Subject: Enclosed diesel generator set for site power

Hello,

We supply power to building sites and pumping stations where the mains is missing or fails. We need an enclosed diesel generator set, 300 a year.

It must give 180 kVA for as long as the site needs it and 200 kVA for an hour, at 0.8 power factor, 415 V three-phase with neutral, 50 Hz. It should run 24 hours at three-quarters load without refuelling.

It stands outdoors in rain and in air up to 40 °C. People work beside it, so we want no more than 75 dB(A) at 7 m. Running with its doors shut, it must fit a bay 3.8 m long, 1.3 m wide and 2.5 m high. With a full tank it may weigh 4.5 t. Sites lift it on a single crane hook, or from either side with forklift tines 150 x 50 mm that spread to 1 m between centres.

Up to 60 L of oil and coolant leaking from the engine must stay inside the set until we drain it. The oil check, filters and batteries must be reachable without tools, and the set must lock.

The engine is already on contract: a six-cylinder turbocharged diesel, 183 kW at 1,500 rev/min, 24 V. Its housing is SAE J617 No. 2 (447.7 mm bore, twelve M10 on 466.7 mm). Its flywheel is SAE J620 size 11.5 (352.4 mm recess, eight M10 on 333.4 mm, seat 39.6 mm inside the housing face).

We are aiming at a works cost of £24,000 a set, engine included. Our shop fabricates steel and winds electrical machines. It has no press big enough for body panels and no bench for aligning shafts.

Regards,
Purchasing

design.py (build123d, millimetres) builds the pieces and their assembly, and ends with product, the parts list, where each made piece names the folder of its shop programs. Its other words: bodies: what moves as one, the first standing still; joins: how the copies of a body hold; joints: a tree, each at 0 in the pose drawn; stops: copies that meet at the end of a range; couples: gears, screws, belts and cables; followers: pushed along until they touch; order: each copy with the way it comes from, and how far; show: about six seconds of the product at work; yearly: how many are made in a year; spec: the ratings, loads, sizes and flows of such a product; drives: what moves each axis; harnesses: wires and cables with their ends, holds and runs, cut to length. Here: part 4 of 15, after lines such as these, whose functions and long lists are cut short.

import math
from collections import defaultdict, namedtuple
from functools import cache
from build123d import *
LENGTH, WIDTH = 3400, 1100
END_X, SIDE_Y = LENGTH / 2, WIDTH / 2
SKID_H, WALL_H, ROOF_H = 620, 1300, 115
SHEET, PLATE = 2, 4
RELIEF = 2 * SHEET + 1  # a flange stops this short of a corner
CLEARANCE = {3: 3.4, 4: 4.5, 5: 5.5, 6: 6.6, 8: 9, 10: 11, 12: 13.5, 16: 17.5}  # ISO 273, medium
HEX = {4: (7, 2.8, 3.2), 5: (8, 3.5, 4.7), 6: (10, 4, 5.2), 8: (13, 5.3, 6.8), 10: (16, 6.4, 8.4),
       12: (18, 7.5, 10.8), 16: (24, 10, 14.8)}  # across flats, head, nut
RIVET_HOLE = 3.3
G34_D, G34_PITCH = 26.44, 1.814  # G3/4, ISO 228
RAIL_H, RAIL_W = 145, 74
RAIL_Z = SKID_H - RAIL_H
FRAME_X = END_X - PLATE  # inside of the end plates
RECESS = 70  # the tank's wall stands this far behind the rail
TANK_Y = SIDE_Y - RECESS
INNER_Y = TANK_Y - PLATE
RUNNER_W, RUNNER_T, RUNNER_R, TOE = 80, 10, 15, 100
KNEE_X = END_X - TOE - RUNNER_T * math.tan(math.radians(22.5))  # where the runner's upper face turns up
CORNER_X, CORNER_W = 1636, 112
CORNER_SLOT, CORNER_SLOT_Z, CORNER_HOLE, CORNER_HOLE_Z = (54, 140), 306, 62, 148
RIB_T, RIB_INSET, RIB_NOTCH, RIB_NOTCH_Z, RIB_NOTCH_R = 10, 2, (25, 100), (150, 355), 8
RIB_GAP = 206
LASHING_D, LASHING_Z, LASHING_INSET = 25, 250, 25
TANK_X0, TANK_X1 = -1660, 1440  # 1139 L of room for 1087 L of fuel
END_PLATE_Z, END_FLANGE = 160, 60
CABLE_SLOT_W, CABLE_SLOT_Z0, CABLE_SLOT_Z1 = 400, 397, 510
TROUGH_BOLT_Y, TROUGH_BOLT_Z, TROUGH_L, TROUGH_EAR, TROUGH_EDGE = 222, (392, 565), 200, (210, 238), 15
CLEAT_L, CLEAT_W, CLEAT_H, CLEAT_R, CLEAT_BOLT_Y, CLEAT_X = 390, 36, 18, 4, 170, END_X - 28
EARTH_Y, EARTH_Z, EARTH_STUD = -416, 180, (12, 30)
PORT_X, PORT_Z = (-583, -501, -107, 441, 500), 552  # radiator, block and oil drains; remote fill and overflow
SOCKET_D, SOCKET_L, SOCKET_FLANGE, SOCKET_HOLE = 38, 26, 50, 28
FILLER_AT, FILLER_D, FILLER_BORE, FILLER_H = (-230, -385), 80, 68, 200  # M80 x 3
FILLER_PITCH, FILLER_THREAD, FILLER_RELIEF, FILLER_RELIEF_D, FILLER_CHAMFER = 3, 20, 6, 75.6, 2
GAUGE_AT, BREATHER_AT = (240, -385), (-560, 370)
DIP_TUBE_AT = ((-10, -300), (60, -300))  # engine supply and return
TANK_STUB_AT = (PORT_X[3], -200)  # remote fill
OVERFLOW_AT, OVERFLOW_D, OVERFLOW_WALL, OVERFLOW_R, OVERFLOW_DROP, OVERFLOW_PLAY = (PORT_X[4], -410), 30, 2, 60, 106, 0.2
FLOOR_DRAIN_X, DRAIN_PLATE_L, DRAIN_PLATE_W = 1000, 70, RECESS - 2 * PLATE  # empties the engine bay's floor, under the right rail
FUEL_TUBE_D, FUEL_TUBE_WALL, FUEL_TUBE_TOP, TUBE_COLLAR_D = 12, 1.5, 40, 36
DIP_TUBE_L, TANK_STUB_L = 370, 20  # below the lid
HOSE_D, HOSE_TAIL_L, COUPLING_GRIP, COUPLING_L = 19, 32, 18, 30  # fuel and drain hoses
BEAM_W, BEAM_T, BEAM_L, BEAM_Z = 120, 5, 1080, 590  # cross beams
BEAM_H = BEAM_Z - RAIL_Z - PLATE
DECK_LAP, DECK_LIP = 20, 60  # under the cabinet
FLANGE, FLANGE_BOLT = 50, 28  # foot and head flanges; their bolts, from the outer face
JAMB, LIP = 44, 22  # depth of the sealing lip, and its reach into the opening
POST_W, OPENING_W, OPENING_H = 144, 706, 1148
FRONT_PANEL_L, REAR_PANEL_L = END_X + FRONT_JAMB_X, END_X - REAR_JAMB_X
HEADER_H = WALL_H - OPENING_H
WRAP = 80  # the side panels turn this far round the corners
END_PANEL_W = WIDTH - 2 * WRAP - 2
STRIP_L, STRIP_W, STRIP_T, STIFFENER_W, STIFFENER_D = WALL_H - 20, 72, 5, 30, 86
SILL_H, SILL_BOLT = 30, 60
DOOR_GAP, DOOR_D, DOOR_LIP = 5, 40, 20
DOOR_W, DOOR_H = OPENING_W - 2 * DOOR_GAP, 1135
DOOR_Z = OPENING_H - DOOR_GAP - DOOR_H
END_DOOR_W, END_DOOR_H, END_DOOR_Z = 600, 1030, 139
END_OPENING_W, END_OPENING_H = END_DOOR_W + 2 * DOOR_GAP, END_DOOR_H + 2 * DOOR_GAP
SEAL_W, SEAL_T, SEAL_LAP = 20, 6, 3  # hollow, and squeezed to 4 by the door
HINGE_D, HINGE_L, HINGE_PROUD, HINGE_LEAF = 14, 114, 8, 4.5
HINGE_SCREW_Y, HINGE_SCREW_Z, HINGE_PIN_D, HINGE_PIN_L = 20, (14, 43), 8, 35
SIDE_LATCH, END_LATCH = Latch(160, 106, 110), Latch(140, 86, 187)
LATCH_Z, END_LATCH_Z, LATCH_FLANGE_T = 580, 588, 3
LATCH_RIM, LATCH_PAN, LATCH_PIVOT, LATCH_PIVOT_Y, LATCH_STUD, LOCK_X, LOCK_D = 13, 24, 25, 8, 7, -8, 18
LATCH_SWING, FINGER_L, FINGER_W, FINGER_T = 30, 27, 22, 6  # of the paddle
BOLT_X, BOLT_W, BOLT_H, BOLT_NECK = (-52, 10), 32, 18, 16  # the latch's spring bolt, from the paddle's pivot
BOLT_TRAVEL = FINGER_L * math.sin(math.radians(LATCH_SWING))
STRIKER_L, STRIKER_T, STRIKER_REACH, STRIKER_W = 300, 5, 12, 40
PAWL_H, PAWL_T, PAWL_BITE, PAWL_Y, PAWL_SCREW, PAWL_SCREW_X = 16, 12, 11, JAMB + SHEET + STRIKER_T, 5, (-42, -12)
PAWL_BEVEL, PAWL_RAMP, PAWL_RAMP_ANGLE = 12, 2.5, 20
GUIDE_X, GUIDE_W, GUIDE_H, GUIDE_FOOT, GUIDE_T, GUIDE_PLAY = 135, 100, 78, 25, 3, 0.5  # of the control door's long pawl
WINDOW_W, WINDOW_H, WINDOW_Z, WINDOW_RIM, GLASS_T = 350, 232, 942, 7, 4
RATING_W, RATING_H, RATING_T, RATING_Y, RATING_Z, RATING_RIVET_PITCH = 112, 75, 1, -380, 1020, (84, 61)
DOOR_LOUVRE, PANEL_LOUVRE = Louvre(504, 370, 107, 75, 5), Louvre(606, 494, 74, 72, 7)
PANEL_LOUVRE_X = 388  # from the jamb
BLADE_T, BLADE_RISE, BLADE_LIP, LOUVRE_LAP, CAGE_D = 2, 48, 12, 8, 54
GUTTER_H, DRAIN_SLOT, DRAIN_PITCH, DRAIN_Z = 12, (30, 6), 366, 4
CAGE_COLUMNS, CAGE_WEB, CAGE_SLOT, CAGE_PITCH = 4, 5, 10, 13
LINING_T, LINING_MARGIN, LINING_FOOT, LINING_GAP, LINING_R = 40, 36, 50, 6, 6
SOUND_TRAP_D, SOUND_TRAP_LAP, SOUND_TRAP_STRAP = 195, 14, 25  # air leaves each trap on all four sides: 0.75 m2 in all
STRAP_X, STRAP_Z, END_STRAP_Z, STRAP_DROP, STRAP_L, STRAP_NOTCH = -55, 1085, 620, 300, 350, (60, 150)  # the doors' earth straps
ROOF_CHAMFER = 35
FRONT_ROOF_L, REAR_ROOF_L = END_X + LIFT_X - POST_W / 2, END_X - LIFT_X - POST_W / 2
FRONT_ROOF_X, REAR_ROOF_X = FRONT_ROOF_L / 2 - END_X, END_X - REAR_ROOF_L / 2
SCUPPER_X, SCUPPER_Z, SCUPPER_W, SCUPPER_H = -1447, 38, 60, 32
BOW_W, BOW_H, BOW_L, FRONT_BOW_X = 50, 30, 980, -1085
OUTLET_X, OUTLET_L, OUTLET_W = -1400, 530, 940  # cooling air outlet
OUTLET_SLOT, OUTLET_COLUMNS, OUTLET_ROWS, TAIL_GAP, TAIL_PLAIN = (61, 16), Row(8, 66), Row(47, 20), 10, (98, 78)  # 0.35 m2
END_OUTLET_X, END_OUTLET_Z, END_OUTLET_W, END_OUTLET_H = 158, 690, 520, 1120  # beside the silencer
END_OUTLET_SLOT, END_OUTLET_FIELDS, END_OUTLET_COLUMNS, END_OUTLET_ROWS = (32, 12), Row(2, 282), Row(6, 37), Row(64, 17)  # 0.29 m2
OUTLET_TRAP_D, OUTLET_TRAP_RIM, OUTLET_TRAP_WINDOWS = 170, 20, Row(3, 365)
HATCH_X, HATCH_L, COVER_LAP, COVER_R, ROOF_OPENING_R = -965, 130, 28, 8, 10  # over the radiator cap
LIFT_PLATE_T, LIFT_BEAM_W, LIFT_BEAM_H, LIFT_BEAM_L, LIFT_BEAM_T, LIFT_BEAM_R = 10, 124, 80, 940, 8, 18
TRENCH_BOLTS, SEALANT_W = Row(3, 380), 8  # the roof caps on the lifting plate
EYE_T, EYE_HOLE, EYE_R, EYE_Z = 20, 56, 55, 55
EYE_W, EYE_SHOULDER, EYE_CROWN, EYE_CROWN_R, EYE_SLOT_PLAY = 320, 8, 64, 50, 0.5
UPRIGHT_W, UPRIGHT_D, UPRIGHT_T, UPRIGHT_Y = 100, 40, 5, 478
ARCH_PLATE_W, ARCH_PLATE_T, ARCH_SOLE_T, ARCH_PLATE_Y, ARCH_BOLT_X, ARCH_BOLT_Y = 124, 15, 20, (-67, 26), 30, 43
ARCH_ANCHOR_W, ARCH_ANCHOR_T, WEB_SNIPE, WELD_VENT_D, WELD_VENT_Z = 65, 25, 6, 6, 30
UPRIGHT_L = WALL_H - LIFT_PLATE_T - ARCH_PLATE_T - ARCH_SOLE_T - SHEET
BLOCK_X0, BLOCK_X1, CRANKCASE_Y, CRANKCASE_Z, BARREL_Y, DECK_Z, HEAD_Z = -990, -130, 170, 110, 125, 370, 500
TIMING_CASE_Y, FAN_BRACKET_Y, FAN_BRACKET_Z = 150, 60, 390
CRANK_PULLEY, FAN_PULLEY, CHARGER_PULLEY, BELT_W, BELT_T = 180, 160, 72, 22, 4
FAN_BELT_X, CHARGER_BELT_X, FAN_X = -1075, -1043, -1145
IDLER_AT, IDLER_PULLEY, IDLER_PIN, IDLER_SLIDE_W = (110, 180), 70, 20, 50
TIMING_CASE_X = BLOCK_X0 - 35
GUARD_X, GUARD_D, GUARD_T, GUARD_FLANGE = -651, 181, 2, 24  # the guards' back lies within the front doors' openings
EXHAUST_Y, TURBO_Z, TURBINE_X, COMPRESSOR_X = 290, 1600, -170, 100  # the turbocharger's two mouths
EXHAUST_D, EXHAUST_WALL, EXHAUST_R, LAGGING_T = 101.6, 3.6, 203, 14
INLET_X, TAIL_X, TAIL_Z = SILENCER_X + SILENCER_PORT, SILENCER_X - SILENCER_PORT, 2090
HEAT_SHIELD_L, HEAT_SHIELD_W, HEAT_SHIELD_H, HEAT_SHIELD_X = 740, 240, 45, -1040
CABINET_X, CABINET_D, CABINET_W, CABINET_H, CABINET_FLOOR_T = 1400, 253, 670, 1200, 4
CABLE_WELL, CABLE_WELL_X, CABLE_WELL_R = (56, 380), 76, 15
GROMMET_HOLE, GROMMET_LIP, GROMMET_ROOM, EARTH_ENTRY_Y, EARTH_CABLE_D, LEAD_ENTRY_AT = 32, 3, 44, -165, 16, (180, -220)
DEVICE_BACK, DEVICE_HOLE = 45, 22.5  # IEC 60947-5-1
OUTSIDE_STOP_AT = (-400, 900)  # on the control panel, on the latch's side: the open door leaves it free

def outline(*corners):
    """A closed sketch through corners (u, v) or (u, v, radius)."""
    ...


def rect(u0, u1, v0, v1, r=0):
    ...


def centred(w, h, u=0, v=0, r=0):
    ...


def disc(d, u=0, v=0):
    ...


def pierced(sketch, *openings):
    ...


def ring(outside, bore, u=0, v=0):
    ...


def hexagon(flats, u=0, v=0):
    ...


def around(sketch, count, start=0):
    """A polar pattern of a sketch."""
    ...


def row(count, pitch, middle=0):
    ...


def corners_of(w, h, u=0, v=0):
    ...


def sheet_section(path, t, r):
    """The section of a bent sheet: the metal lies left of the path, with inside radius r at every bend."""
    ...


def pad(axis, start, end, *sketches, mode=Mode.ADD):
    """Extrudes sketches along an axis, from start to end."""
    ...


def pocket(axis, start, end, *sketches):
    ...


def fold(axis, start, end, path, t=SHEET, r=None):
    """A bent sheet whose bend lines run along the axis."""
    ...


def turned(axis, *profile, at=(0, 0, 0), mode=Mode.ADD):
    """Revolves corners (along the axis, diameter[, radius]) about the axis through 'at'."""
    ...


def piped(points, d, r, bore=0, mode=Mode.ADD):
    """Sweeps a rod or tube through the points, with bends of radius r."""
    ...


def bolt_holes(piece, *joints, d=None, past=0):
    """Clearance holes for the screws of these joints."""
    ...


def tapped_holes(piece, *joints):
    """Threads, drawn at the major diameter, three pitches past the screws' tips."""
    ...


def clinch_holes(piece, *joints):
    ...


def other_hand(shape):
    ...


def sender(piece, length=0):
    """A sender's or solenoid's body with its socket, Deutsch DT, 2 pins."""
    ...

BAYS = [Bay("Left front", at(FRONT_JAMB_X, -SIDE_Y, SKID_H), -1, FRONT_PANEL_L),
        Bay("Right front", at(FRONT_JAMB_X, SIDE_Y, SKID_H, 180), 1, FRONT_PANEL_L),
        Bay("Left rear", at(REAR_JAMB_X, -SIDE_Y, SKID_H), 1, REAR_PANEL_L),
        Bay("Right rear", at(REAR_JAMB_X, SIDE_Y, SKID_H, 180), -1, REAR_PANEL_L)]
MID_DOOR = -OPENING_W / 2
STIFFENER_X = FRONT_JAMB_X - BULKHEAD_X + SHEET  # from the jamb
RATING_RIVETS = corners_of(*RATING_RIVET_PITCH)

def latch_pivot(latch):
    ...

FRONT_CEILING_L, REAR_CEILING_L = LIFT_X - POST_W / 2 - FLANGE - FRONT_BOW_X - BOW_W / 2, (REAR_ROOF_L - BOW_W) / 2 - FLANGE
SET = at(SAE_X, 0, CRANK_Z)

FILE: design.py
def make_tank_lid():
    with BuildPart() as part:
        pad("Z", -PLATE, 0, rect(TANK_X0, TANK_X1, -INNER_Y, INNER_Y))
        pocket("Z", -PLATE, 0, disc(FILLER_BORE, *FILLER_AT), disc(SOCKET_HOLE, *GAUGE_AT), disc(SOCKET_HOLE, *BREATHER_AT))
        pocket("Z", -PLATE, 0, *[disc(CLEARANCE[FUEL_TUBE_D], *p) for p in (*DIP_TUBE_AT, TANK_STUB_AT)], disc(OVERFLOW_D + OVERFLOW_PLAY, *OVERFLOW_AT))
    return part.part


def rail_section():
    return sheet_section([(RAIL_W, RAIL_H), (0, RAIL_H), (0, 0), (RAIL_W, 0)], PLATE, PLATE)


def make_left_rail():
    with BuildPart() as part:
        pad("X", -FRAME_X, FRAME_X, rail_section())
        pocket("Y", 0, PLATE, *[disc(SOCKET_HOLE, x, PORT_Z - RAIL_Z) for x in PORT_X])
        bolt_holes("Left rail", "wall foot", "sill", "arch foot")
    return part.part


def make_right_rail():
    with BuildPart() as part:
        pad("X", -FRAME_X, FRAME_X, rail_section())
        gutter = DRAIN_PLATE_W + 2 * PLATE + SOCKET_HOLE
        pocket("Z", 0, PLATE, centred(SOCKET_HOLE, gutter, -FLOOR_DRAIN_X, RAIL_W, SOCKET_HOLE / 2))  # leads from the tank's lid to the floor drain
        bolt_holes("Right rail", "wall foot", "sill", "arch foot")
    return part.part


def make_drain_plate():
    """Welded tight under the gutter in the rail, level with the tank's lid; the drain's socket hangs from it"""
    with BuildPart() as part:
        pad("Z", 0, PLATE, pierced(centred(DRAIN_PLATE_L, DRAIN_PLATE_W, r=SHEET), disc(SOCKET_HOLE)))
    return part.part


def make_rib():
    deep, high = RIB_NOTCH
    with BuildPart() as part:
        pad("X", -RIB_T / 2, RIB_T / 2, rect(RIB_INSET, RECESS, RUNNER_T, RAIL_Z))
        pocket("X", -RIB_T, RIB_T, *[centred(2 * deep, high, RECESS, z, RIB_NOTCH_R) for z in RIB_NOTCH_Z])
    return part.part


def make_lashing_bar():
    with BuildPart() as part:
        pad("X", (RIB_T - RIB_GAP) / 2, (RIB_GAP - RIB_T) / 2, disc(LASHING_D))
    return part.part


def make_corner_post_a():
    half, knee = CORNER_W / 2, KNEE_X - CORNER_X
    flat = half - 2 * PLATE - 2
    with BuildPart() as part:
        fold("Z", RUNNER_T, RAIL_Z, [(-half, RECESS), (-half, 0), (half, 0), (half, RECESS)], PLATE)
        # the foot follows the runner's toe
        pocket("Y", 0, RECESS, outline((-half, 0), (-half, RUNNER_T), (knee, RUNNER_T, RUNNER_R), (flat, RUNNER_T + flat - knee),
                                       (flat, RUNNER_T + half - knee), (half, RUNNER_T + half - knee), (half, 0)))
        pocket("Y", 0, PLATE, centred(*CORNER_SLOT, 0, CORNER_SLOT_Z, 3), disc(CORNER_HOLE, 0, CORNER_HOLE_Z))
    return part.part


def make_corner_post_b():
    return other_hand(make_corner_post_a())


def make_front_skid_plate():
    foot, flange = END_PLATE_Z - SKID_H, INNER_Y - PLATE
    with BuildPart() as part:
        pad("Y", 0, PLATE, outline((-TANK_Y, foot), (TANK_Y, foot), (TANK_Y, -RAIL_H), (SIDE_Y, -RAIL_H, 2 * PLATE), (SIDE_Y, 0, 2 * PLATE),
                                   (-SIDE_Y, 0, 2 * PLATE), (-SIDE_Y, -RAIL_H, 2 * PLATE), (-TANK_Y, -RAIL_H)))
        pocket("Y", 0, PLATE, rect(-INNER_Y, INNER_Y, -2.5 * PLATE, 0))
        fold("X", -flange, flange, [(END_FLANGE, 0), (0, 0), (0, -RAIL_H)], PLATE)
    return part.part


def make_rear_skid_plate():
    with BuildPart() as part:
        add(make_front_skid_plate())
        pocket("Y", 0, PLATE, rect(-CABLE_SLOT_W / 2, CABLE_SLOT_W / 2, CABLE_SLOT_Z0 - SKID_H, CABLE_SLOT_Z1 - SKID_H, 4))
        bolt_holes("Rear skid plate", "trough", "earth stud")
    return part.part


def cross_beam(piece, *joints):
    half = BEAM_W / 2
    with BuildPart() as part:
        fold("Y", -BEAM_L / 2, BEAM_L / 2, [(half, -BEAM_H), (half, 0), (-half, 0), (-half, -BEAM_H)], BEAM_T)
        bolt_holes(piece, *joints)
    return part.part


def make_mount_beam():
    return cross_beam("Mount beam", "mount base")


def make_radiator_beam():
    return cross_beam("Radiator beam", "radiator mount")


def make_silencer_beam():
    return cross_beam("Silencer beam", "silencer foot")


def make_cabinet_deck():
    with BuildPart() as part:
        fold("Y", -INNER_Y, INNER_Y, [(END_X - END_FLANGE - CABINET_X, 0), (-DECK_LAP, 0), (-DECK_LAP, -DECK_LIP)], PLATE)
        pocket("Z", -PLATE, 0, centred(*CABLE_WELL, CABLE_WELL_X, 0, CABLE_WELL_R), disc(GROMMET_ROOM, *LEAD_ENTRY_AT))
        bolt_holes("Cabinet deck", "cabinet foot", "load gland plate")
    return part.part


def make_arch_anchor():
    """Welded under the rail's upper flange, from web to web; it takes the lifting arch's bolts"""
    with BuildPart() as part:
        pad("X", *row(2, RIB_GAP - RIB_T), centred(ARCH_ANCHOR_W, ARCH_ANCHOR_T))
        bolt_holes("Arch anchor", "arch foot")
    return part.part


def make_anchor_web():
    """Fills the rail above a rib, and leads the lifting arch's pull into it"""
    top, snipe = RAIL_H - PLATE, PLATE + WEB_SNIPE
    with BuildPart() as part:
        pad("X", *row(2, RIB_T), outline((snipe, PLATE), (RAIL_W, PLATE), (RAIL_W, top), (snipe, top), (PLATE, top - WEB_SNIPE), (PLATE, snipe)))
    return part.part


def make_filler_neck():
    with BuildPart() as part:
        pad("Z", 0, FILLER_H, ring(FILLER_D, FILLER_BORE))
        pocket("Z", FILLER_H - FILLER_THREAD - FILLER_RELIEF, FILLER_H - FILLER_THREAD, ring(FILLER_D, FILLER_RELIEF_D))
        chamfer(part.faces().sort_by(Axis.Z)[-1].outer_wire().edges(), FILLER_CHAMFER)
    return part.part


def make_filler_cap():
    with BuildPart() as part:
        turned("Z", (0, 0), (0, FILLER_D), (-18, FILLER_D), (-18, 100), (12, 100, 5), (12, 0))
        pocket("Z", -18, 12, *around(disc(14, 54), 10))
    return part.part


def fuel_tube(below):
    with BuildPart() as part:
        pad("Z", -below, FUEL_TUBE_TOP, ring(FUEL_TUBE_D, FUEL_TUBE_D - 2 * FUEL_TUBE_WALL))
    return part.part


def make_dip_tube():
    return fuel_tube(DIP_TUBE_L)


def make_tank_stub():
    return fuel_tube(TANK_STUB_L)


OVERFLOW_RUN = [(0, PLATE + SOCKET_L - SIDE_Y - OVERFLOW_AT[1], 0), (0, 0, 0), (0, 0, -OVERFLOW_DROP)]


def make_overflow_pipe():
    with BuildPart() as part:
        piped(OVERFLOW_RUN, OVERFLOW_D, OVERFLOW_R, OVERFLOW_D - 2 * OVERFLOW_WALL)
    return part.part


def make_rear_kerb():
    """Welded tight across lid and rails at each end of the engine bay, whose floor so holds 290 L and is shut to the ground"""
    web, top = SIDE_Y - PLATE, RAIL_H - PLATE
    side = [(INNER_Y, 0, 0), (INNER_Y, PLATE, 0), (web, PLATE, PLATE), (web, top, PLATE)]
    with BuildPart() as part:
        pad("X", -PLATE, 0, outline(*side, *[(-y, z, r) for y, z, r in side[::-1]]))
    return part.part


def make_front_kerb():
    """Cut down to the beams' height between the rails, where the radiator slides in over it."""
    with BuildPart() as part:
        add(make_rear_kerb())
        pocket("X", -PLATE, 0, rect(*row(2, 2 * (SIDE_Y - RAIL_W)), BEAM_Z - RAIL_Z, 2 * RAIL_H, PLATE))
    return part.part


def make_tube_collar():
    """Welded to its tube on the bench, it sets how deep the tube reaches into the tank"""
    with BuildPart() as part:
        pad("Z", 0, PLATE, ring(TUBE_COLLAR_D, FUEL_TUBE_D + 0.04))
    return part.part


def make_socket():
    with BuildPart() as part:
        pad("Z", 0, SOCKET_L, ring(SOCKET_D, G34_D))
        pad("Z", 0, PLATE, ring(SOCKET_FLANGE, G34_D))
    return part.part


def make_drain_plug():
    with BuildPart() as part:
        turned("Z", (-14, 0), (-14, G34_D), (0, G34_D), (0, 36), (3, 36), (3, 0))
        pad("Z", 3, 12, hexagon(27))
    return part.part


def make_hose_tail():
    with BuildPart() as part:
        turned("Z", (-9, 0), (-9, G34_D), (0, G34_D), (0, FUEL_TUBE_D), (HOSE_TAIL_L, FUEL_TUBE_D), (HOSE_TAIL_L, 0))
        pad("Z", 0, 8, hexagon(30))
        pocket("Z", -9, HOSE_TAIL_L, disc(FUEL_TUBE_D - 2 * FUEL_TUBE_WALL))
    return part.part


def make_hose_coupling():
    """Union nut and cutting ring on the standpipe (DIN 2353, 12 L), and the sleeve that is crimped on the hose."""
    with BuildPart() as part:
        turned("Z", (-2, 0), (-2, 18), (8, 18), (8, HOSE_D + 4, 1.5), (COUPLING_L, HOSE_D + 4, 1.5), (COUPLING_L, 0))
        pad("Z", -COUPLING_GRIP, -2, hexagon(22))
        pad("Z", 1, 7, hexagon(19))
        pocket("Z", -COUPLING_GRIP, 0, disc(FUEL_TUBE_D))
        pocket("Z", 0, COUPLING_L, disc(FUEL_TUBE_D - 2 * FUEL_TUBE_WALL))
    return part.part


def make_fuel_gauge():
    with BuildPart() as part:
        turned("Z", (-395, 0), (-395, 22), (-14, 22), (-14, G34_D), (0, G34_D), (0, 30), (12, 30), (12, 62), (34, 62, 3), (34, 52), (32, 52), (32, 0))
        sender("Fuel gauge", 25)
        pad("Z", 0, 12, hexagon(36))
    return part.part


def make_tank_breather():
    with BuildPart() as part:
        turned("Z", (-14, 0), (-14, G34_D), (0, G34_D), (0, 24), (230, 24), (230, 56), (265, 56, 8), (265, 0))
        pad("Z", 0, 10, hexagon(32))
        pocket("Z", -14, 255, disc(18))
        pocket("X", -30, 30, disc(12, 0, 244))
    return part.part


def make_cable_trough():
    half = CABLE_SLOT_W / 2 + SHEET
    low, high = TROUGH_BOLT_Z[0] - CABLE_SLOT_Z0 - TROUGH_EDGE, TROUGH_BOLT_Z[1] - CABLE_SLOT_Z0 + TROUGH_EDGE
    with BuildPart() as part:
        fold("Y", RELIEF, TROUGH_L, [(0, -SHEET), (half, -SHEET), (half, high)])
        fold("Z", RELIEF, high, [(half - SHEET, TROUGH_L), (half - SHEET, 0), (TROUGH_EAR[1], 0)])
        pad("Y", 0, SHEET, rect(*TROUGH_EAR, low, RELIEF))
        mirror(about=Plane.YZ)
        bolt_holes("Cable trough", "trough", "cleat")
    return part.part


def make_cable_cleat():
    """Two of these bars clamp the load cables."""
    with BuildPart() as part:
        pad("Y", -CLEAT_L / 2, CLEAT_L / 2, rect(-CLEAT_W / 2, CLEAT_W / 2, 0, CLEAT_H, CLEAT_R))
        bolt_holes("Cable cleat", "cleat")
    return part.part


def make_earth_stud():
    return make_bolt(*EARTH_STUD)


# ==== Canopy. Wall pieces have their outer face on y = 0, and +y inward.

def foot_flange(x0, x1, width=FLANGE):
    pocket("Y", 0, SHEET, rect(x0 - SHEET, x1 + SHEET, 0, RELIEF))
    fold("X", x0, x1, [(0, 4 * RELIEF), (0, 0), (width, 0)])


def head_flange(x0, x1):
    pocket("Y", 0, SHEET, rect(x0 - SHEET, x1 + SHEET, WALL_H - RELIEF, WALL_H))
    fold("X", x0, x1, [(FLANGE, WALL_H), (0, WALL_H), (0, WALL_H - 4 * RELIEF)])


def louvre_opening(louvre, x, z):
    """The window, and two slots that drain the gutter behind the lowest blade."""
    return [rect(x - louvre.w / 2, x + louvre.w / 2, z + GUTTER_H, z + louvre.h, SHEET),
            *[centred(*DRAIN_SLOT, u, z + DRAIN_Z, SHEET) for u in row(2, DRAIN_PITCH, x)]]


def louvre_room(louvre, x=0, z=0, play=0):
    """Left, right, foot and head of a louvre's cage."""
    half = louvre.w / 2 + LOUVRE_LAP + BLADE_T + play
    return x - half, x + half, z - BLADE_LIP - 4 - play, z + louvre.h + LOUVRE_LAP + play


def side_panel(bay, louvred):
    piece, length = f"{bay.name} panel", bay.panel_l
    with BuildPart() as part:
        fold("Z", 0, WALL_H, [(-LIP, JAMB), (0, JAMB), (0, 0), (length, 0), (length, WRAP)])
        foot_flange(2 * RELIEF, length - 2 * RELIEF)
        head_flange(2 * RELIEF, length - 2 * RELIEF)
        if louvred:
            pocket("Y", 0, SHEET, *louvre_opening(PANEL_LOUVRE, PANEL_LOUVRE_X, PANEL_LOUVRE.z))
        bolt_holes(piece, "wall foot", "eave", "header", f"{bay.name} leaves", f"{bay.name} socket")
    return part.part


@cache
def make_right_front_panel():
    return side_panel(BAYS[1], louvred=False)


def make_left_front_panel():
    return other_hand(make_right_front_panel())


@cache
def make_left_rear_panel():
    return side_panel(BAYS[2], louvred=True)


def make_right_rear_panel():
    return other_hand(make_left_rear_panel())


def corner_strip_blank():
    with BuildPart() as part:
        pad("X", -STRIP_T / 2, STRIP_T / 2, centred(STRIP_W, STRIP_L, STRIP_W / 2, 0, STRIP_T))
    return part.part


def make_corner_strip():
    with BuildPart() as part:
        add(corner_strip_blank())
        tapped_holes("Corner strip", "rear end")
    return part.part


def make_wall_stiffener():
    with BuildPart() as part:
        fold("Z", -STRIP_L / 2, STRIP_L / 2, [(0, STIFFENER_D), (0, 0), (STIFFENER_W, 0)])
        bolt_holes("Wall stiffener", "bulkhead")
    return part.part


def make_striker_bar():
    """Welded behind a sealing lip, along which it spreads the door's pull; the pawl shoots behind its tongue"""
    side = [(LIP - 2 * SHEET, STRIKER_L / 2, STRIKER_T), (0, STRIKER_L / 2, STRIKER_T), (0, STRIKER_W / 2, STRIKER_T), (-STRIKER_REACH, STRIKER_W / 2, STRIKER_T)]
    with BuildPart() as part:
        pad("Y", 0, STRIKER_T, outline(*side, *[(x, -z, r) for x, z, r in side[::-1]]))
    return part.part


def make_centre_post():
    half = POST_W / 2
    with BuildPart() as part:
        fold("Z", 0, WALL_H - LIFT_PLATE_T, [(-half - LIP, JAMB), (-half, JAMB), (-half, 0), (half, 0), (half, JAMB), (half + LIP, JAMB)])
        foot_flange(-ARCH_PLATE_W / 2, ARCH_PLATE_W / 2, RAIL_W)
        bolt_holes("Centre post", "header", "arch foot")
    return part.part


def make_door_header():
    half = OPENING_W / 2
    with BuildPart() as part:
        fold("X", RELIEF - half, half - RELIEF, [(FLANGE, HEADER_H), (0, HEADER_H), (0, 0), (JAMB, 0), (JAMB, -LIP)])
        pocket("Z", -LIP, HEADER_H, *[centred(2 * LIP + 2, 20, x, JAMB + 6) for x in (-half, half)])  # clears the jambs' lips
        fold("Z", RELIEF, HEADER_H - RELIEF, [(-half, DOOR_D), (-half, 0), (half, 0), (half, DOOR_D)])
        bolt_holes("Door header", "header", "eave")
    return part.part


def make_door_sill():
    half = OPENING_W / 2 - LIP - 1
    with BuildPart() as part:
        fold("X", -half, half, [(0, SILL_H), (0, 0), (RAIL_W - JAMB, 0)])
        bolt_holes("Door sill", "sill")
    return part.part


def end_panel():
    flange = SIDE_Y - FLANGE - STRIP_W - RELIEF
    with BuildPart() as part:
        pad("Y", 0, SHEET, rect(-END_PANEL_W / 2, END_PANEL_W / 2, 0, WALL_H))
        foot_flange(-flange, flange)
        head_flange(-flange, flange)
        bolt_holes("Front end panel", "front end")
    return part.part


def make_front_end_panel():
    """The radiator blows out through the roof's grille, and round a sound trap through these slots; each web bears 250 N"""
    columns = [END_OUTLET_X + field + x for field in row(*END_OUTLET_FIELDS) for x in row(*END_OUTLET_COLUMNS)]
    with BuildPart() as part:
        add(end_panel())
        pocket("Y", 0, SHEET, *[centred(*END_OUTLET_SLOT, x, END_OUTLET_Z + z) for x in columns for z in row(*END_OUTLET_ROWS)])
    return part.part


def make_outlet_stiffener():
    """Welded to the end panel between its two fields of slots"""
    half = BOW_W / 2
    with BuildPart() as part:
        fold("Z", *row(2, END_OUTLET_H), [(-half, BOW_H), (-half, 0), (half, 0), (half, BOW_H)])
    return part.part


def make_outlet_sound_trap():
    """Stands between the slots and the radiator, and its rims stiffen the panel; air enters on all four sides, 0.35 m2"""
    half, window = END_OUTLET_W / 2, OUTLET_TRAP_WINDOWS.pitch - SOUND_TRAP_STRAP
    with BuildPart() as part:
        fold("Z", *row(2, END_OUTLET_H), [(half, 0), (half, OUTLET_TRAP_D), (-half, OUTLET_TRAP_D), (-half, 0)])
        pocket("X", -half, half, *[rect(OUTLET_TRAP_RIM, OUTLET_TRAP_D - SHEET - LINING_T, *row(2, window, z), LINING_R) for z in row(*OUTLET_TRAP_WINDOWS)])
    return part.part

def make_control_panel():
    with BuildPart() as part:
        add(end_panel())
        pocket("Y", 0, SHEET, centred(END_OPENING_W, END_OPENING_H, 0, END_DOOR_Z + END_DOOR_H / 2))
        pocket("Y", 0, SHEET, *[disc(RIVET_HOLE, RATING_Y + x, RATING_Z + z) for x, z in RATING_RIVETS], disc(DEVICE_HOLE, *OUTSIDE_STOP_AT))
        bolt_holes("Control panel", "buffer")
    return part.part


def jamb_angle():
    fold("Z", *row(2, END_OPENING_H + 2 * SHEET), [(-LIP, JAMB), (0, JAMB), (0, SHEET)])


def make_control_jamb():
    with BuildPart() as part:
        jamb_angle()
        bolt_holes("Control jamb", "Control leaves")
    return part.part


def make_striker_jamb():
    with BuildPart() as part:
        jamb_angle()
    return part.part


def make_control_lintel():
    half = END_OPENING_W / 2
    with BuildPart() as part:
        fold("X", -half, half, [(SHEET, 0), (JAMB, 0), (JAMB, -LIP)])
        pocket("Z", -LIP, SHEET, *[centred(2 * LIP + 2, 20, x, JAMB + 6) for x in (-half, half)])
    return part.part


def door_tray(w, h):
    """Four flanges, which bear on the seal; the long ones have return lips. The corners are drawn as folded, and are welded shut"""
    half = w / 2
    fold("X", RELIEF - half, half - RELIEF, [(DOOR_D, h), (0, h), (0, 0), (DOOR_D, 0)])
    fold("Z", RELIEF, h - RELIEF, [(DOOR_LIP - half, DOOR_D), (-half, DOOR_D), (-half, 0), (half, 0), (half, DOOR_D), (half - DOOR_LIP, DOOR_D)])


def latch_pan(latch, x=0, z=0, play=0):
    return centred(latch.w - 2 * LATCH_RIM + 2 * play, latch.h - 2 * LATCH_RIM + 2 * play, x, z, 8 + play)


def side_door(bay, louvred):
    with BuildPart() as part:
        door_tray(DOOR_W, DOOR_H)
        pocket("Y", 0, SHEET, latch_pan(SIDE_LATCH, MID_DOOR + SIDE_LATCH.inset, LATCH_Z - DOOR_Z, 0.5))
        if louvred:
            pocket("Y", 0, SHEET, *louvre_opening(DOOR_LOUVRE, 0, DOOR_LOUVRE.z - DOOR_Z))
        bolt_holes(f"{bay.name} door", f"{bay.name} flaps", f"{bay.name} latch", f"{bay.name} peg")
    return part.part


@cache
def make_right_front_door():
    return side_door(BAYS[1], louvred=False)


def make_left_front_door():
    return other_hand(make_right_front_door())


@cache
def make_left_rear_door():
    return side_door(BAYS[2], louvred=True)


def make_right_rear_door():
    return other_hand(make_left_rear_door())


def window_outline(inset, z=0):
    return centred(WINDOW_W - 2 * inset, WINDOW_H - 2 * inset, 0, z, 6)


def make_control_door():
    with BuildPart() as part:
        door_tray(END_DOOR_W, END_DOOR_H)
        pocket("Y", 0, SHEET, latch_pan(END_LATCH, END_LATCH.inset - END_OPENING_W / 2, END_LATCH_Z - END_DOOR_Z, 0.5))
        pocket("Y", 0, SHEET, window_outline(WINDOW_RIM, WINDOW_Z - END_DOOR_Z))
        bolt_holes("Control door", "Control flaps", "Control latch")
    return part.part


def make_window_gasket():
    """An H section: the door's skin lies in the outer groove, the pane in the inner one."""
    with BuildPart() as part:
        pad("Y", -3, SHEET + 3, pierced(window_outline(0), window_outline(WINDOW_RIM + 9)))
        pocket("Y", 0, SHEET, pierced(window_outline(-1), window_outline(WINDOW_RIM)))
        pocket("Y", (SHEET - GLASS_T) / 2, (SHEET + GLASS_T) / 2, window_outline(WINDOW_RIM + 3))
    return part.part


def make_window_pane():
    with BuildPart() as part:
        pad("Y", -GLASS_T / 2, GLASS_T / 2, window_outline(WINDOW_RIM + 3))
    return part.part


def make_rating_plate():
    with BuildPart() as part:
        pad("Y", -RATING_T, 0, centred(RATING_W, RATING_H, r=3))
        pocket("Y", -RATING_T, 0, *[disc(RIVET_HOLE, *p) for p in RATING_RIVETS])
    return part.part


def louvre_blade(louvre):
    half = louvre.w / 2 + LOUVRE_LAP
    with BuildPart() as part:
        fold("X", -half, half, [(BLADE_RISE, BLADE_RISE + BLADE_LIP), (BLADE_RISE, BLADE_RISE), (0, 0), (0, -BLADE_LIP)], BLADE_T)
    return part.part


def make_door_louvre_blade():
    return louvre_blade(DOOR_LOUVRE)


def make_panel_louvre_blade():
    return louvre_blade(PANEL_LOUVRE)


def louvre_cage(louvre):
    """The blades' cheeks, with a slotted back that keeps rodents and fingers out"""
    x0, x1, z0, z1 = louvre_room(louvre)
    short, pitch = 2 * BLADE_T + 1, (louvre.w - 2 * CAGE_WEB) // CAGE_COLUMNS
    with BuildPart() as part:
        fold("Z", z0 + short, z1 - short, [(x1, 0), (x1, CAGE_D), (x0, CAGE_D), (x0, 0)], BLADE_T)
        fold("X", x0 + short, x1 - short, [(0, z0), (CAGE_D, z0), (CAGE_D, z1), (0, z1)], BLADE_T)
        pocket("Y", CAGE_D - BLADE_T, CAGE_D, *[centred(pitch - CAGE_WEB, CAGE_SLOT, x, z) for x in row(CAGE_COLUMNS, pitch)
                                                for z in row(louvre.h // CAGE_PITCH, CAGE_PITCH, (z0 + z1) / 2)])
    return part.part


def make_door_louvre_cage():
    return louvre_cage(DOOR_LOUVRE)


def make_panel_louvre_cage():
    return louvre_cage(PANEL_LOUVRE)


def sound_trap(louvre):
    """Laps the cage's cheeks and stands across the louvre, so that sound has no straight way out"""
    x0, x1, z0, z1 = louvre_room(louvre)
    left, right, edge = x0 - BLADE_T, x1 + BLADE_T, CAGE_D - SOUND_TRAP_LAP
    with BuildPart() as part:
        fold("Z", z0, z1, [(right, edge), (right, SOUND_TRAP_D), (left, SOUND_TRAP_D), (left, edge)], BLADE_T)
        pocket("X", left, right, rect(CAGE_D + LINING_GAP, SOUND_TRAP_D - BLADE_T - LINING_T, z0 + SOUND_TRAP_STRAP, z1 - SOUND_TRAP_STRAP, LINING_R))
    return part.part


def make_door_sound_trap():
    return sound_trap(DOOR_LOUVRE)


def make_panel_sound_trap():
    return sound_trap(PANEL_LOUVRE)


def lining(sketch, *cut_outs):
    with BuildPart() as part:
        pad("Y", -LINING_T / 2, LINING_T / 2, sketch)
        for cut_out in cut_outs:
            pocket("Y", -LINING_T, LINING_T, cut_out)
    return part.part


def make_door_trap_lining():
    return lining(rect(*louvre_room(DOOR_LOUVRE, play=-BLADE_T)))


def make_panel_trap_lining():
    return lining(rect(*louvre_room(PANEL_LOUVRE, play=-BLADE_T)))


def door_lining(foot):
    half, head, latch_x = DOOR_W / 2 - DOOR_LIP - LINING_GAP, DOOR_Z + DOOR_H - DOOR_LIP - LINING_GAP, MID_DOOR + SIDE_LATCH.inset
    return lining(rect(-half, half, foot, head), centred(SIDE_LATCH.w + 20, SIDE_LATCH.h + 20, latch_x, LATCH_Z, LINING_R),
                  centred(2 * STRAP_NOTCH[0], 2 * STRAP_NOTCH[1], half, head, LINING_R))


def make_front_door_lining():
    return door_lining(LINING_FOOT)


def make_rear_door_lining():
    return door_lining(louvre_room(DOOR_LOUVRE, 0, DOOR_LOUVRE.z, 2)[3])


def wall_lining(x0, x1, *cut_outs):
    return lining(rect(x0, x1, LINING_FOOT, WALL_H - LINING_MARGIN), *cut_outs)


def make_fan_bay_lining():
    return wall_lining(LINING_MARGIN, STIFFENER_X - SHEET)


def make_outlet_lining():
    return wall_lining(STIFFENER_W + SHEET, FRONT_PANEL_L - STIFFENER_X - SHEET - LINING_GAP)


def make_rear_panel_lining():
    x0, x1, _, z1 = louvre_room(PANEL_LOUVRE, PANEL_LOUVRE_X, PANEL_LOUVRE.z, 2.5)
    return wall_lining(LINING_MARGIN, REAR_PANEL_L - SHEET - LINING_GAP, rect(x0, x1, 0, z1, LINING_R))


def make_end_lining():
    return wall_lining(FLANGE + STRIP_W + RELIEF - SIDE_Y, END_OUTLET_X - END_OUTLET_W / 2 - LINING_MARGIN)


def make_outlet_trap_lining():
    return lining(centred(END_OUTLET_W - 2 * LINING_GAP, END_OUTLET_H))


def make_header_lining():
    half = OPENING_W / 2 - LINING_MARGIN
    return lining(rect(-half, half, LINING_GAP, HEADER_H - LINING_MARGIN))


def make_front_roof_lining():
    with BuildPart() as part:
        pad("Z", -LINING_T, 0, rect(0, FRONT_CEILING_L, -BOW_L / 2, BOW_L / 2))
        pocket("Z", -LINING_T, 0, centred(HATCH_L + 80, HATCH_L + 70, HATCH_X - FRONT_BOW_X - BOW_W / 2, 0, LINING_R))
        pocket("Z", -LINING_T, 0, centred(2 * HEAT_SHIELD_L + 100, HEAT_SHIELD_W + 10, 0, EXHAUST_Y, LINING_R))
    return part.part


def make_rear_roof_lining():
    with BuildPart() as part:
        pad("Z", -LINING_T, 0, centred(REAR_CEILING_L, BOW_L))
    return part.part


def seal_frame(door_w, door_h):
    """A hollow section, whose walls of 1.2 fold at about 40 N a metre: 70 N at the latch shuts a side door. Drawn by its outline"""
    w, h = door_w + 2 * SEAL_LAP, door_h + 2 * SEAL_LAP
    with BuildPart() as part:
        pad("Y", -SEAL_T, 0, pierced(centred(w, h), centred(w - 2 * SEAL_W, h - 2 * SEAL_W)))
    return part.part


def make_door_seal():
    return seal_frame(DOOR_W, DOOR_H)


def make_control_door_seal():
    return seal_frame(END_DOOR_W, END_DOOR_H)


ROOF_LINE = [(SIDE_Y, 0), (SIDE_Y, ROOF_H - ROOF_CHAMFER), (SIDE_Y - ROOF_CHAMFER, ROOF_H),
             (ROOF_CHAMFER - SIDE_Y, ROOF_H), (-SIDE_Y, ROOF_H - ROOF_CHAMFER), (-SIDE_Y, 0)]


def roof_skin(length):
    fold("X", SHEET - length / 2, length / 2 - SHEET, [(SIDE_Y - FLANGE, 0), *ROOF_LINE, (FLANGE - SIDE_Y, 0)])


def make_front_roof():
    with BuildPart() as part:
        roof_skin(FRONT_ROOF_L)
        pocket("Z", ROOF_H - SHEET, ROOF_H, centred(OUTLET_L, OUTLET_W, OUTLET_X - FRONT_ROOF_X, 0, ROOF_OPENING_R),
               centred(HATCH_L, HATCH_L, HATCH_X - FRONT_ROOF_X, 0, ROOF_OPENING_R))
        pocket("Y", -SIDE_Y, SHEET - SIDE_Y, centred(SCUPPER_W, SCUPPER_H, SCUPPER_X - FRONT_ROOF_X, SCUPPER_Z, 2))
        bolt_holes("Front roof", "eave")
        clinch_holes("Front roof", "grille", "hatch")
    return part.part


def make_rear_roof():
    with BuildPart() as part:
        roof_skin(REAR_ROOF_L)
        bolt_holes("Rear roof", "eave")
    return part.part


def make_roof_cap():
    with BuildPart() as part:
        pad("Y", 0, SHEET, outline(*[(*p, 2 * SHEET) for p in ROOF_LINE]))
        foot_flange(-BOW_L / 2, BOW_L / 2)
        bolt_holes("Roof cap", "trench")
    return part.part


def make_roof_bow():
    with BuildPart() as part:
        fold("Y", -BOW_L / 2, BOW_L / 2, [(BOW_W / 2, -BOW_H), (BOW_W / 2, 0), (-BOW_W / 2, 0), (-BOW_W / 2, -BOW_H)])
    return part.part


def make_heat_shield():
    """Over the exhaust pipe, in place of the foam; air passes between it and the roof"""
    half = HEAT_SHIELD_W / 2
    with BuildPart() as part:
        fold("X", 0, HEAT_SHIELD_L, [(-half, 0), (-half, -HEAT_SHIELD_H), (half, -HEAT_SHIELD_H), (half, 0)], GUARD_T)
    return part.part


def make_outlet_grille():
    tail_x = TAIL_X - OUTLET_X
    with BuildPart() as part:
        pad("Z", 0, SHEET, centred(OUTLET_L + 2 * COVER_LAP, OUTLET_W + 2 * COVER_LAP, r=COVER_R))
        pocket("Z", 0, SHEET, *[centred(*OUTLET_SLOT, x, y) for x in row(*OUTLET_COLUMNS) for y in row(*OUTLET_ROWS)
                                if abs(x - tail_x) > TAIL_PLAIN[0] or abs(y - EXHAUST_Y) > TAIL_PLAIN[1]])
        pocket("Z", 0, SHEET, disc(EXHAUST_D + 2 * TAIL_GAP, tail_x, EXHAUST_Y))
        bolt_holes("Outlet grille", "grille")
    return part.part


def make_radiator_hatch():
    with BuildPart() as part:
        pad("Z", 0, SHEET, centred(HATCH_L + 2 * COVER_LAP, HATCH_L + 2 * COVER_LAP, r=COVER_R))
        bolt_holes("Radiator hatch", "hatch")
    return part.part


def make_roof_scupper():
    with BuildPart() as part:
        pad("Y", -3, 0, centred(SCUPPER_W + 12, SCUPPER_H + 10, r=4))
        pad("Y", 0, 20, centred(SCUPPER_W, SCUPPER_H, r=2))
        pad("Y", SHEET, SHEET + 2, centred(SCUPPER_W + 1.2, SCUPPER_H + 1.2, r=2))  # the bead that snaps behind the skin
        pocket("Y", -3, 17, centred(SCUPPER_W - 6, SCUPPER_H - 6))
        pocket("Y", 17, 20, centred(SCUPPER_W - 6, 5, 0, 5.5 - SCUPPER_H / 2))
    return part.part


def make_arch_upright():
    with BuildPart() as part:
        pad("Z", 0, UPRIGHT_L, pierced(centred(UPRIGHT_W, UPRIGHT_D, r=2 * UPRIGHT_T),
                                       centred(UPRIGHT_W - 2 * UPRIGHT_T, UPRIGHT_D - 2 * UPRIGHT_T, r=UPRIGHT_T)))
        pocket("Y", 0, UPRIGHT_D, disc(WELD_VENT_D, 0, WELD_VENT_Z))
    return part.part


def arch_plate_blank(thickness):
    with BuildPart() as part:
        pad("Z", 0, thickness, rect(-ARCH_PLATE_W / 2, ARCH_PLATE_W / 2, *ARCH_PLATE_Y, 5))
    return part.part


def make_arch_plate():
    with BuildPart() as part:
        add(arch_plate_blank(ARCH_PLATE_T))
        bolt_holes("Arch plate", "arch head")
    return part.part


def make_arch_sole():
    with BuildPart() as part:
        add(arch_plate_blank(ARCH_SOLE_T))
        tapped_holes("Arch sole", "arch foot")
    return part.part


def lifting_plate_blank():
    with BuildPart() as part:
        pad("Z", -LIFT_PLATE_T, 0, centred(POST_W, WIDTH))
        pad("Z", -LIFT_PLATE_T, 0, centred(POST_W + 2 * FLANGE, BOW_L, r=LIFT_PLATE_T))
        bolt_holes("Lifting plate", "arch head")
    return part.part


def make_lifting_plate():
    """The floor of the trench between the roofs: it laps under both caps' flanges, and drains at its ends."""
    with BuildPart() as part:
        add(lifting_plate_blank())
        tapped_holes("Lifting plate", "trench")
    return part.part


def make_trench_sealant():
    """A fillet between roof cap and lifting plate, from wall to wall"""
    with BuildPart() as part:
        pad("X", -SIDE_Y, SIDE_Y, outline((0, 0), (-SEALANT_W, 0), (-SEALANT_W, SHEET), (-SHEET, 2 * RELIEF), (0, 2 * RELIEF)))
    return part.part


def make_lifting_beam():
    half = LIFT_BEAM_W / 2
    with BuildPart() as part:
        fold("Y", -LIFT_BEAM_L / 2, LIFT_BEAM_L / 2, [(half, 0), (half, LIFT_BEAM_H), (-half, LIFT_BEAM_H), (-half, 0)], LIFT_BEAM_T, LIFT_BEAM_R)
        pocket("Z", 0, LIFT_BEAM_H, centred(EYE_T, EYE_W + EYE_SLOT_PLAY))
    return part.part


def make_lifting_eye():
    """Its tang passes through the beam, and is welded to it and to the plate beneath"""
    flank = [(EYE_W / 2, -LIFT_BEAM_H, 0), (EYE_W / 2, EYE_SHOULDER, 0), (EYE_CROWN / 2, EYE_Z + EYE_R, EYE_CROWN_R)]
    with BuildPart() as part:
        pad("X", -EYE_T / 2, EYE_T / 2, outline(*flank, *[(-y, z, r) for y, z, r in flank[::-1]]))
        pocket("X", -EYE_T, EYE_T, disc(EYE_HOLE, 0, EYE_Z))
    return part.part


def hinge_half(side):
    """Knuckle and tapped leaf: side -1 is the jamb's, below; 1 the door's, above."""
    face = -side * DOOR_GAP / 2
    turned("Z", (0, 0), (0, HINGE_D), (side * HINGE_L / 2, HINGE_D, 3), (side * HINGE_L / 2, 0))
    pad("Z", side, side * (HINGE_L / 2 - 4), rect(face, face + side * HINGE_LEAF, 0, HINGE_PROUD + HINGE_SCREW_Y + 10))
    pocket("X", -DOOR_GAP, DOOR_GAP, *[disc(5, HINGE_PROUD + HINGE_SCREW_Y, side * z) for z in HINGE_SCREW_Z])


def make_hinge_leaf_rh():
    with BuildPart() as part:
        hinge_half(-1)
        pad("Z", 0, HINGE_PIN_L, disc(HINGE_PIN_D - 0.1))
    return part.part


def make_hinge_flap_rh():
    with BuildPart() as part:
        hinge_half(1)
        pocket("Z", 0, HINGE_PIN_L + 2, disc(HINGE_PIN_D))
    return part.part


def make_hinge_leaf_lh():
    return other_hand(make_hinge_leaf_rh())


def make_hinge_flap_lh():
    return other_hand(make_hinge_flap_rh())


def bolt_section(play=0):
    """The latch's bolt runs in a case behind the pan; its neck comes out at the back."""
    body, neck, floor, back = BOLT_W / 2 - play, BOLT_NECK / 2 - play, LATCH_PAN + play, LATCH_PAN + BOLT_H - play
    side = [(floor, body), (back, body), (back, neck), (PAWL_Y, neck)]
    return outline(*side, *[(y, -z) for y, z in side[::-1]])


def latch_housing(latch):
    """+x points to the door's free edge."""
    pivot, swing, finger = latch_pivot(latch), math.radians(LATCH_SWING), FINGER_T / 2
    throw = finger / math.cos(swing) + (LATCH_PAN - LATCH_PIVOT_Y) * math.tan(swing)
    tail, nose = pivot + BOLT_X[0] - BOLT_TRAVEL, pivot + BOLT_X[1]
    with BuildPart() as part:
        pad("Y", -LATCH_FLANGE_T, 0, centred(latch.w, latch.h, r=8))
        chamfer(part.faces().sort_by(Axis.Y)[0].edges(), LATCH_FLANGE_T / 2)
        pad("Y", 0, LATCH_PAN, latch_pan(latch))
        pocket("Y", -LATCH_FLANGE_T, LATCH_PAN - SHEET, latch_pan(latch, play=-SHEET))
        pad("Y", LATCH_PAN, LATCH_PAN + BOLT_H + SHEET, rect(tail - SHEET, nose + SHEET, *row(2, BOLT_W + 2 * SHEET)))
        pocket("X", tail, nose, bolt_section())
        pocket("Y", LATCH_PAN - SHEET, LATCH_PAN, rect(pivot - throw, pivot + finger, *row(2, FINGER_W + 1)))  # its ends stop the finger
        pocket("Z", -latch.h / 2, latch.h / 2, disc(5, pivot, LATCH_PIVOT_Y))
        pad("Y", 0, 10, *[disc(4, *p) for p in corners_of(latch.w - 2 * LATCH_STUD, latch.h - 2 * LATCH_STUD)])
    return part.part


def latch_paddle(latch):
    """Pulled outward, its finger draws the bolt back against the spring."""
    pivot, half, finger = latch_pivot(latch), latch.h / 2 - LATCH_RIM, FINGER_T / 2
    tip = LATCH_PIVOT_Y + FINGER_L + finger
    with BuildPart() as part:
        pad("Y", -1, 4, rect(42 - latch.w / 2, pivot, 5 - half, half - 5, 3))
        pocket("Y", -1, 2, disc(40, pivot + 8))
        pad("Z", 2.1 - half, half - 2.1, disc(10, pivot - 1, LATCH_PIVOT_Y - 1))
        pad("Z", -half, half, disc(4.9, pivot, LATCH_PIVOT_Y))
        pad("Z", *row(2, FINGER_W), rect(pivot - finger, pivot + finger, LATCH_PIVOT_Y - finger, tip, finger))
        pocket("Y", -1, 4, disc(LOCK_D - 2, LOCK_X))
    return part.part


def make_latch_bolt():
    with BuildPart() as part:
        pad("X", *BOLT_X, bolt_section(0.05))
        pocket("Y", LATCH_PAN, LATCH_PAN + BOLT_H - SHEET, rect(-FINGER_T / 2, BOLT_X[1], *row(2, FINGER_W + 1)))
        tapped_holes("Latch bolt", "Left front pawl")
    return part.part


def make_small_latch_bolt():
    return make_latch_bolt()


def pawl_blank(latch):
    """Its bevel rides over the striker as the door is pushed shut, and its ramp draws the door onto the seal"""
    heel, tip = BOLT_X[0], latch.inset - LIP - STRIKER_REACH + PAWL_BITE - latch_pivot(latch)
    ramp = PAWL_RAMP / math.tan(math.radians(PAWL_RAMP_ANGLE))
    with BuildPart() as part:
        pad("Z", *row(2, PAWL_T), outline((heel, 0), (tip - ramp, 0), (tip, PAWL_RAMP), (tip, PAWL_H - PAWL_BEVEL), (tip - PAWL_BEVEL, PAWL_H), (heel, PAWL_H)))
    return part.part


def latch_pawl(latch):
    with BuildPart() as part:
        add(pawl_blank(latch))
        pocket("Y", 0, PAWL_H, *[disc(CLEARANCE[PAWL_SCREW], x) for x in PAWL_SCREW_X])
    return part.part


def make_latch_pawl():
    return latch_pawl(SIDE_LATCH)


def make_small_latch_pawl():
    return latch_pawl(END_LATCH)


def make_pawl_guide():
    with BuildPart() as part:
        fold("Z", *row(2, GUIDE_W), [(-GUIDE_FOOT, SHEET), (0, SHEET), (0, GUIDE_H)], GUIDE_T)
        pocket("X", -GUIDE_T, 0, centred(PAWL_H + GUIDE_PLAY, PAWL_T + GUIDE_PLAY, PAWL_Y + PAWL_H / 2))
    return part.part


def make_latch_housing():
    return latch_housing(SIDE_LATCH)


def make_latch_paddle():
    return latch_paddle(SIDE_LATCH)


def make_latch_lock():
    with BuildPart() as part:
        turned("Y", (-3.5, 0), (-3.5, LOCK_D + 2, 1), (-1, LOCK_D + 2), (-1, LOCK_D - 2), (18, LOCK_D - 2), (18, 0))
        pad("Y", 4, 8, hexagon(LOCK_D + 1))
        pocket("Y", -3.5, 8, centred(2, 9))
    return part.part


def make_small_latch_housing():
    return latch_housing(END_LATCH)


def make_small_latch_paddle():
    return latch_paddle(END_LATCH)


def make_small_latch_lock():
    return make_latch_lock()


def make_holder_peg():
    with BuildPart() as part:
        turned("Z", (-12, 0), (-12, 6), (0, 6), (0, 36), (14, 34), (14, 16), (19, 16), (25, 24, 5), (33, 16, 3), (33, 0))
    return part.part


def make_holder_socket():
    """Its lip closes behind the peg's head, and keeps the open door from blowing shut."""
    with BuildPart() as part:
        turned("Z", (-12, 0), (-12, 6), (0, 6), (0, 48), (8, 48), (10, 44), (36, 42, 3), (36, 24), (34, 19), (32, 19), (28, 26), (12, 26), (12, 0))
    return part.part


def make_door_buffer():
    with BuildPart() as part:
        turned("Z", (-12, 0), (-12, 6), (0, 6), (0, 26), (30, 22, 3), (30, 0))
    return part.part


# ==== Engine: bought complete, drawn from outside

def from_set(point):
    return Vector(point) - SET.position


def standpipe(tip, length):
    extrude(tip * disc(FUEL_TUBE_D), amount=-length)
    extrude(tip * disc(FUEL_TUBE_D - 2 * FUEL_TUBE_WALL), amount=-length, mode=Mode.SUBTRACT)


def timing_case_side(side, gap=0):
    """Corners (off the middle, over the crank, radius) from foot to head; the left side (-1) takes in the pump's gear."""
    case, bracket = TIMING_CASE_Y + gap, FAN_BRACKET_Y + gap
    middle = ([(case, 120 + gap / 3, 40), (bracket, 250 + gap / 3, 30)] if side > 0 else
              [(case, 20 - gap / 2, 40), (300 + gap, 130 - gap / 2, 70 + gap), (300 + gap, 300 + gap, 70 + gap), (bracket, 300 + gap, max(20 - gap, 4))])
    return [(case, -CRANKCASE_Z - gap, gap), *middle, (bracket, FAN_BRACKET_Z + gap, 50 + gap)]


def idler_slide():
    """A jack screw pushes the idler into the fan belt's slack run; two bolts in slots lock it."""
    (y, z), plate, boss = IDLER_AT, TIMING_CASE_X - 10, FAN_BELT_X + BELT_W / 2 + 4.1
    bolts = row(2, 50, y - 80)
    pad("X", plate, TIMING_CASE_X, pierced(rect(y - 130, y, *row(2, IDLER_SLIDE_W, z), 4), *[centred(30, 11, u, z, 5.5) for u in bolts]))
    pad("X", boss, TIMING_CASE_X, ring(IDLER_SLIDE_W, IDLER_PIN, y, z))
    pocket("X", boss, TIMING_CASE_X, disc(IDLER_PIN, y, z))
    pad("X", plate - HEX[10][1], plate, *[hexagon(HEX[10][0], u, z) for u in bolts])
    pad("X", plate - 8, TIMING_CASE_X, centred(14, 30, y - 155, z, 3))
    pad("Y", y - 175, y - 130, disc(8, plate + 2, z))
    pad("Y", y - 180, y - 175, hexagon(HEX[8][0], plate + 2, z))
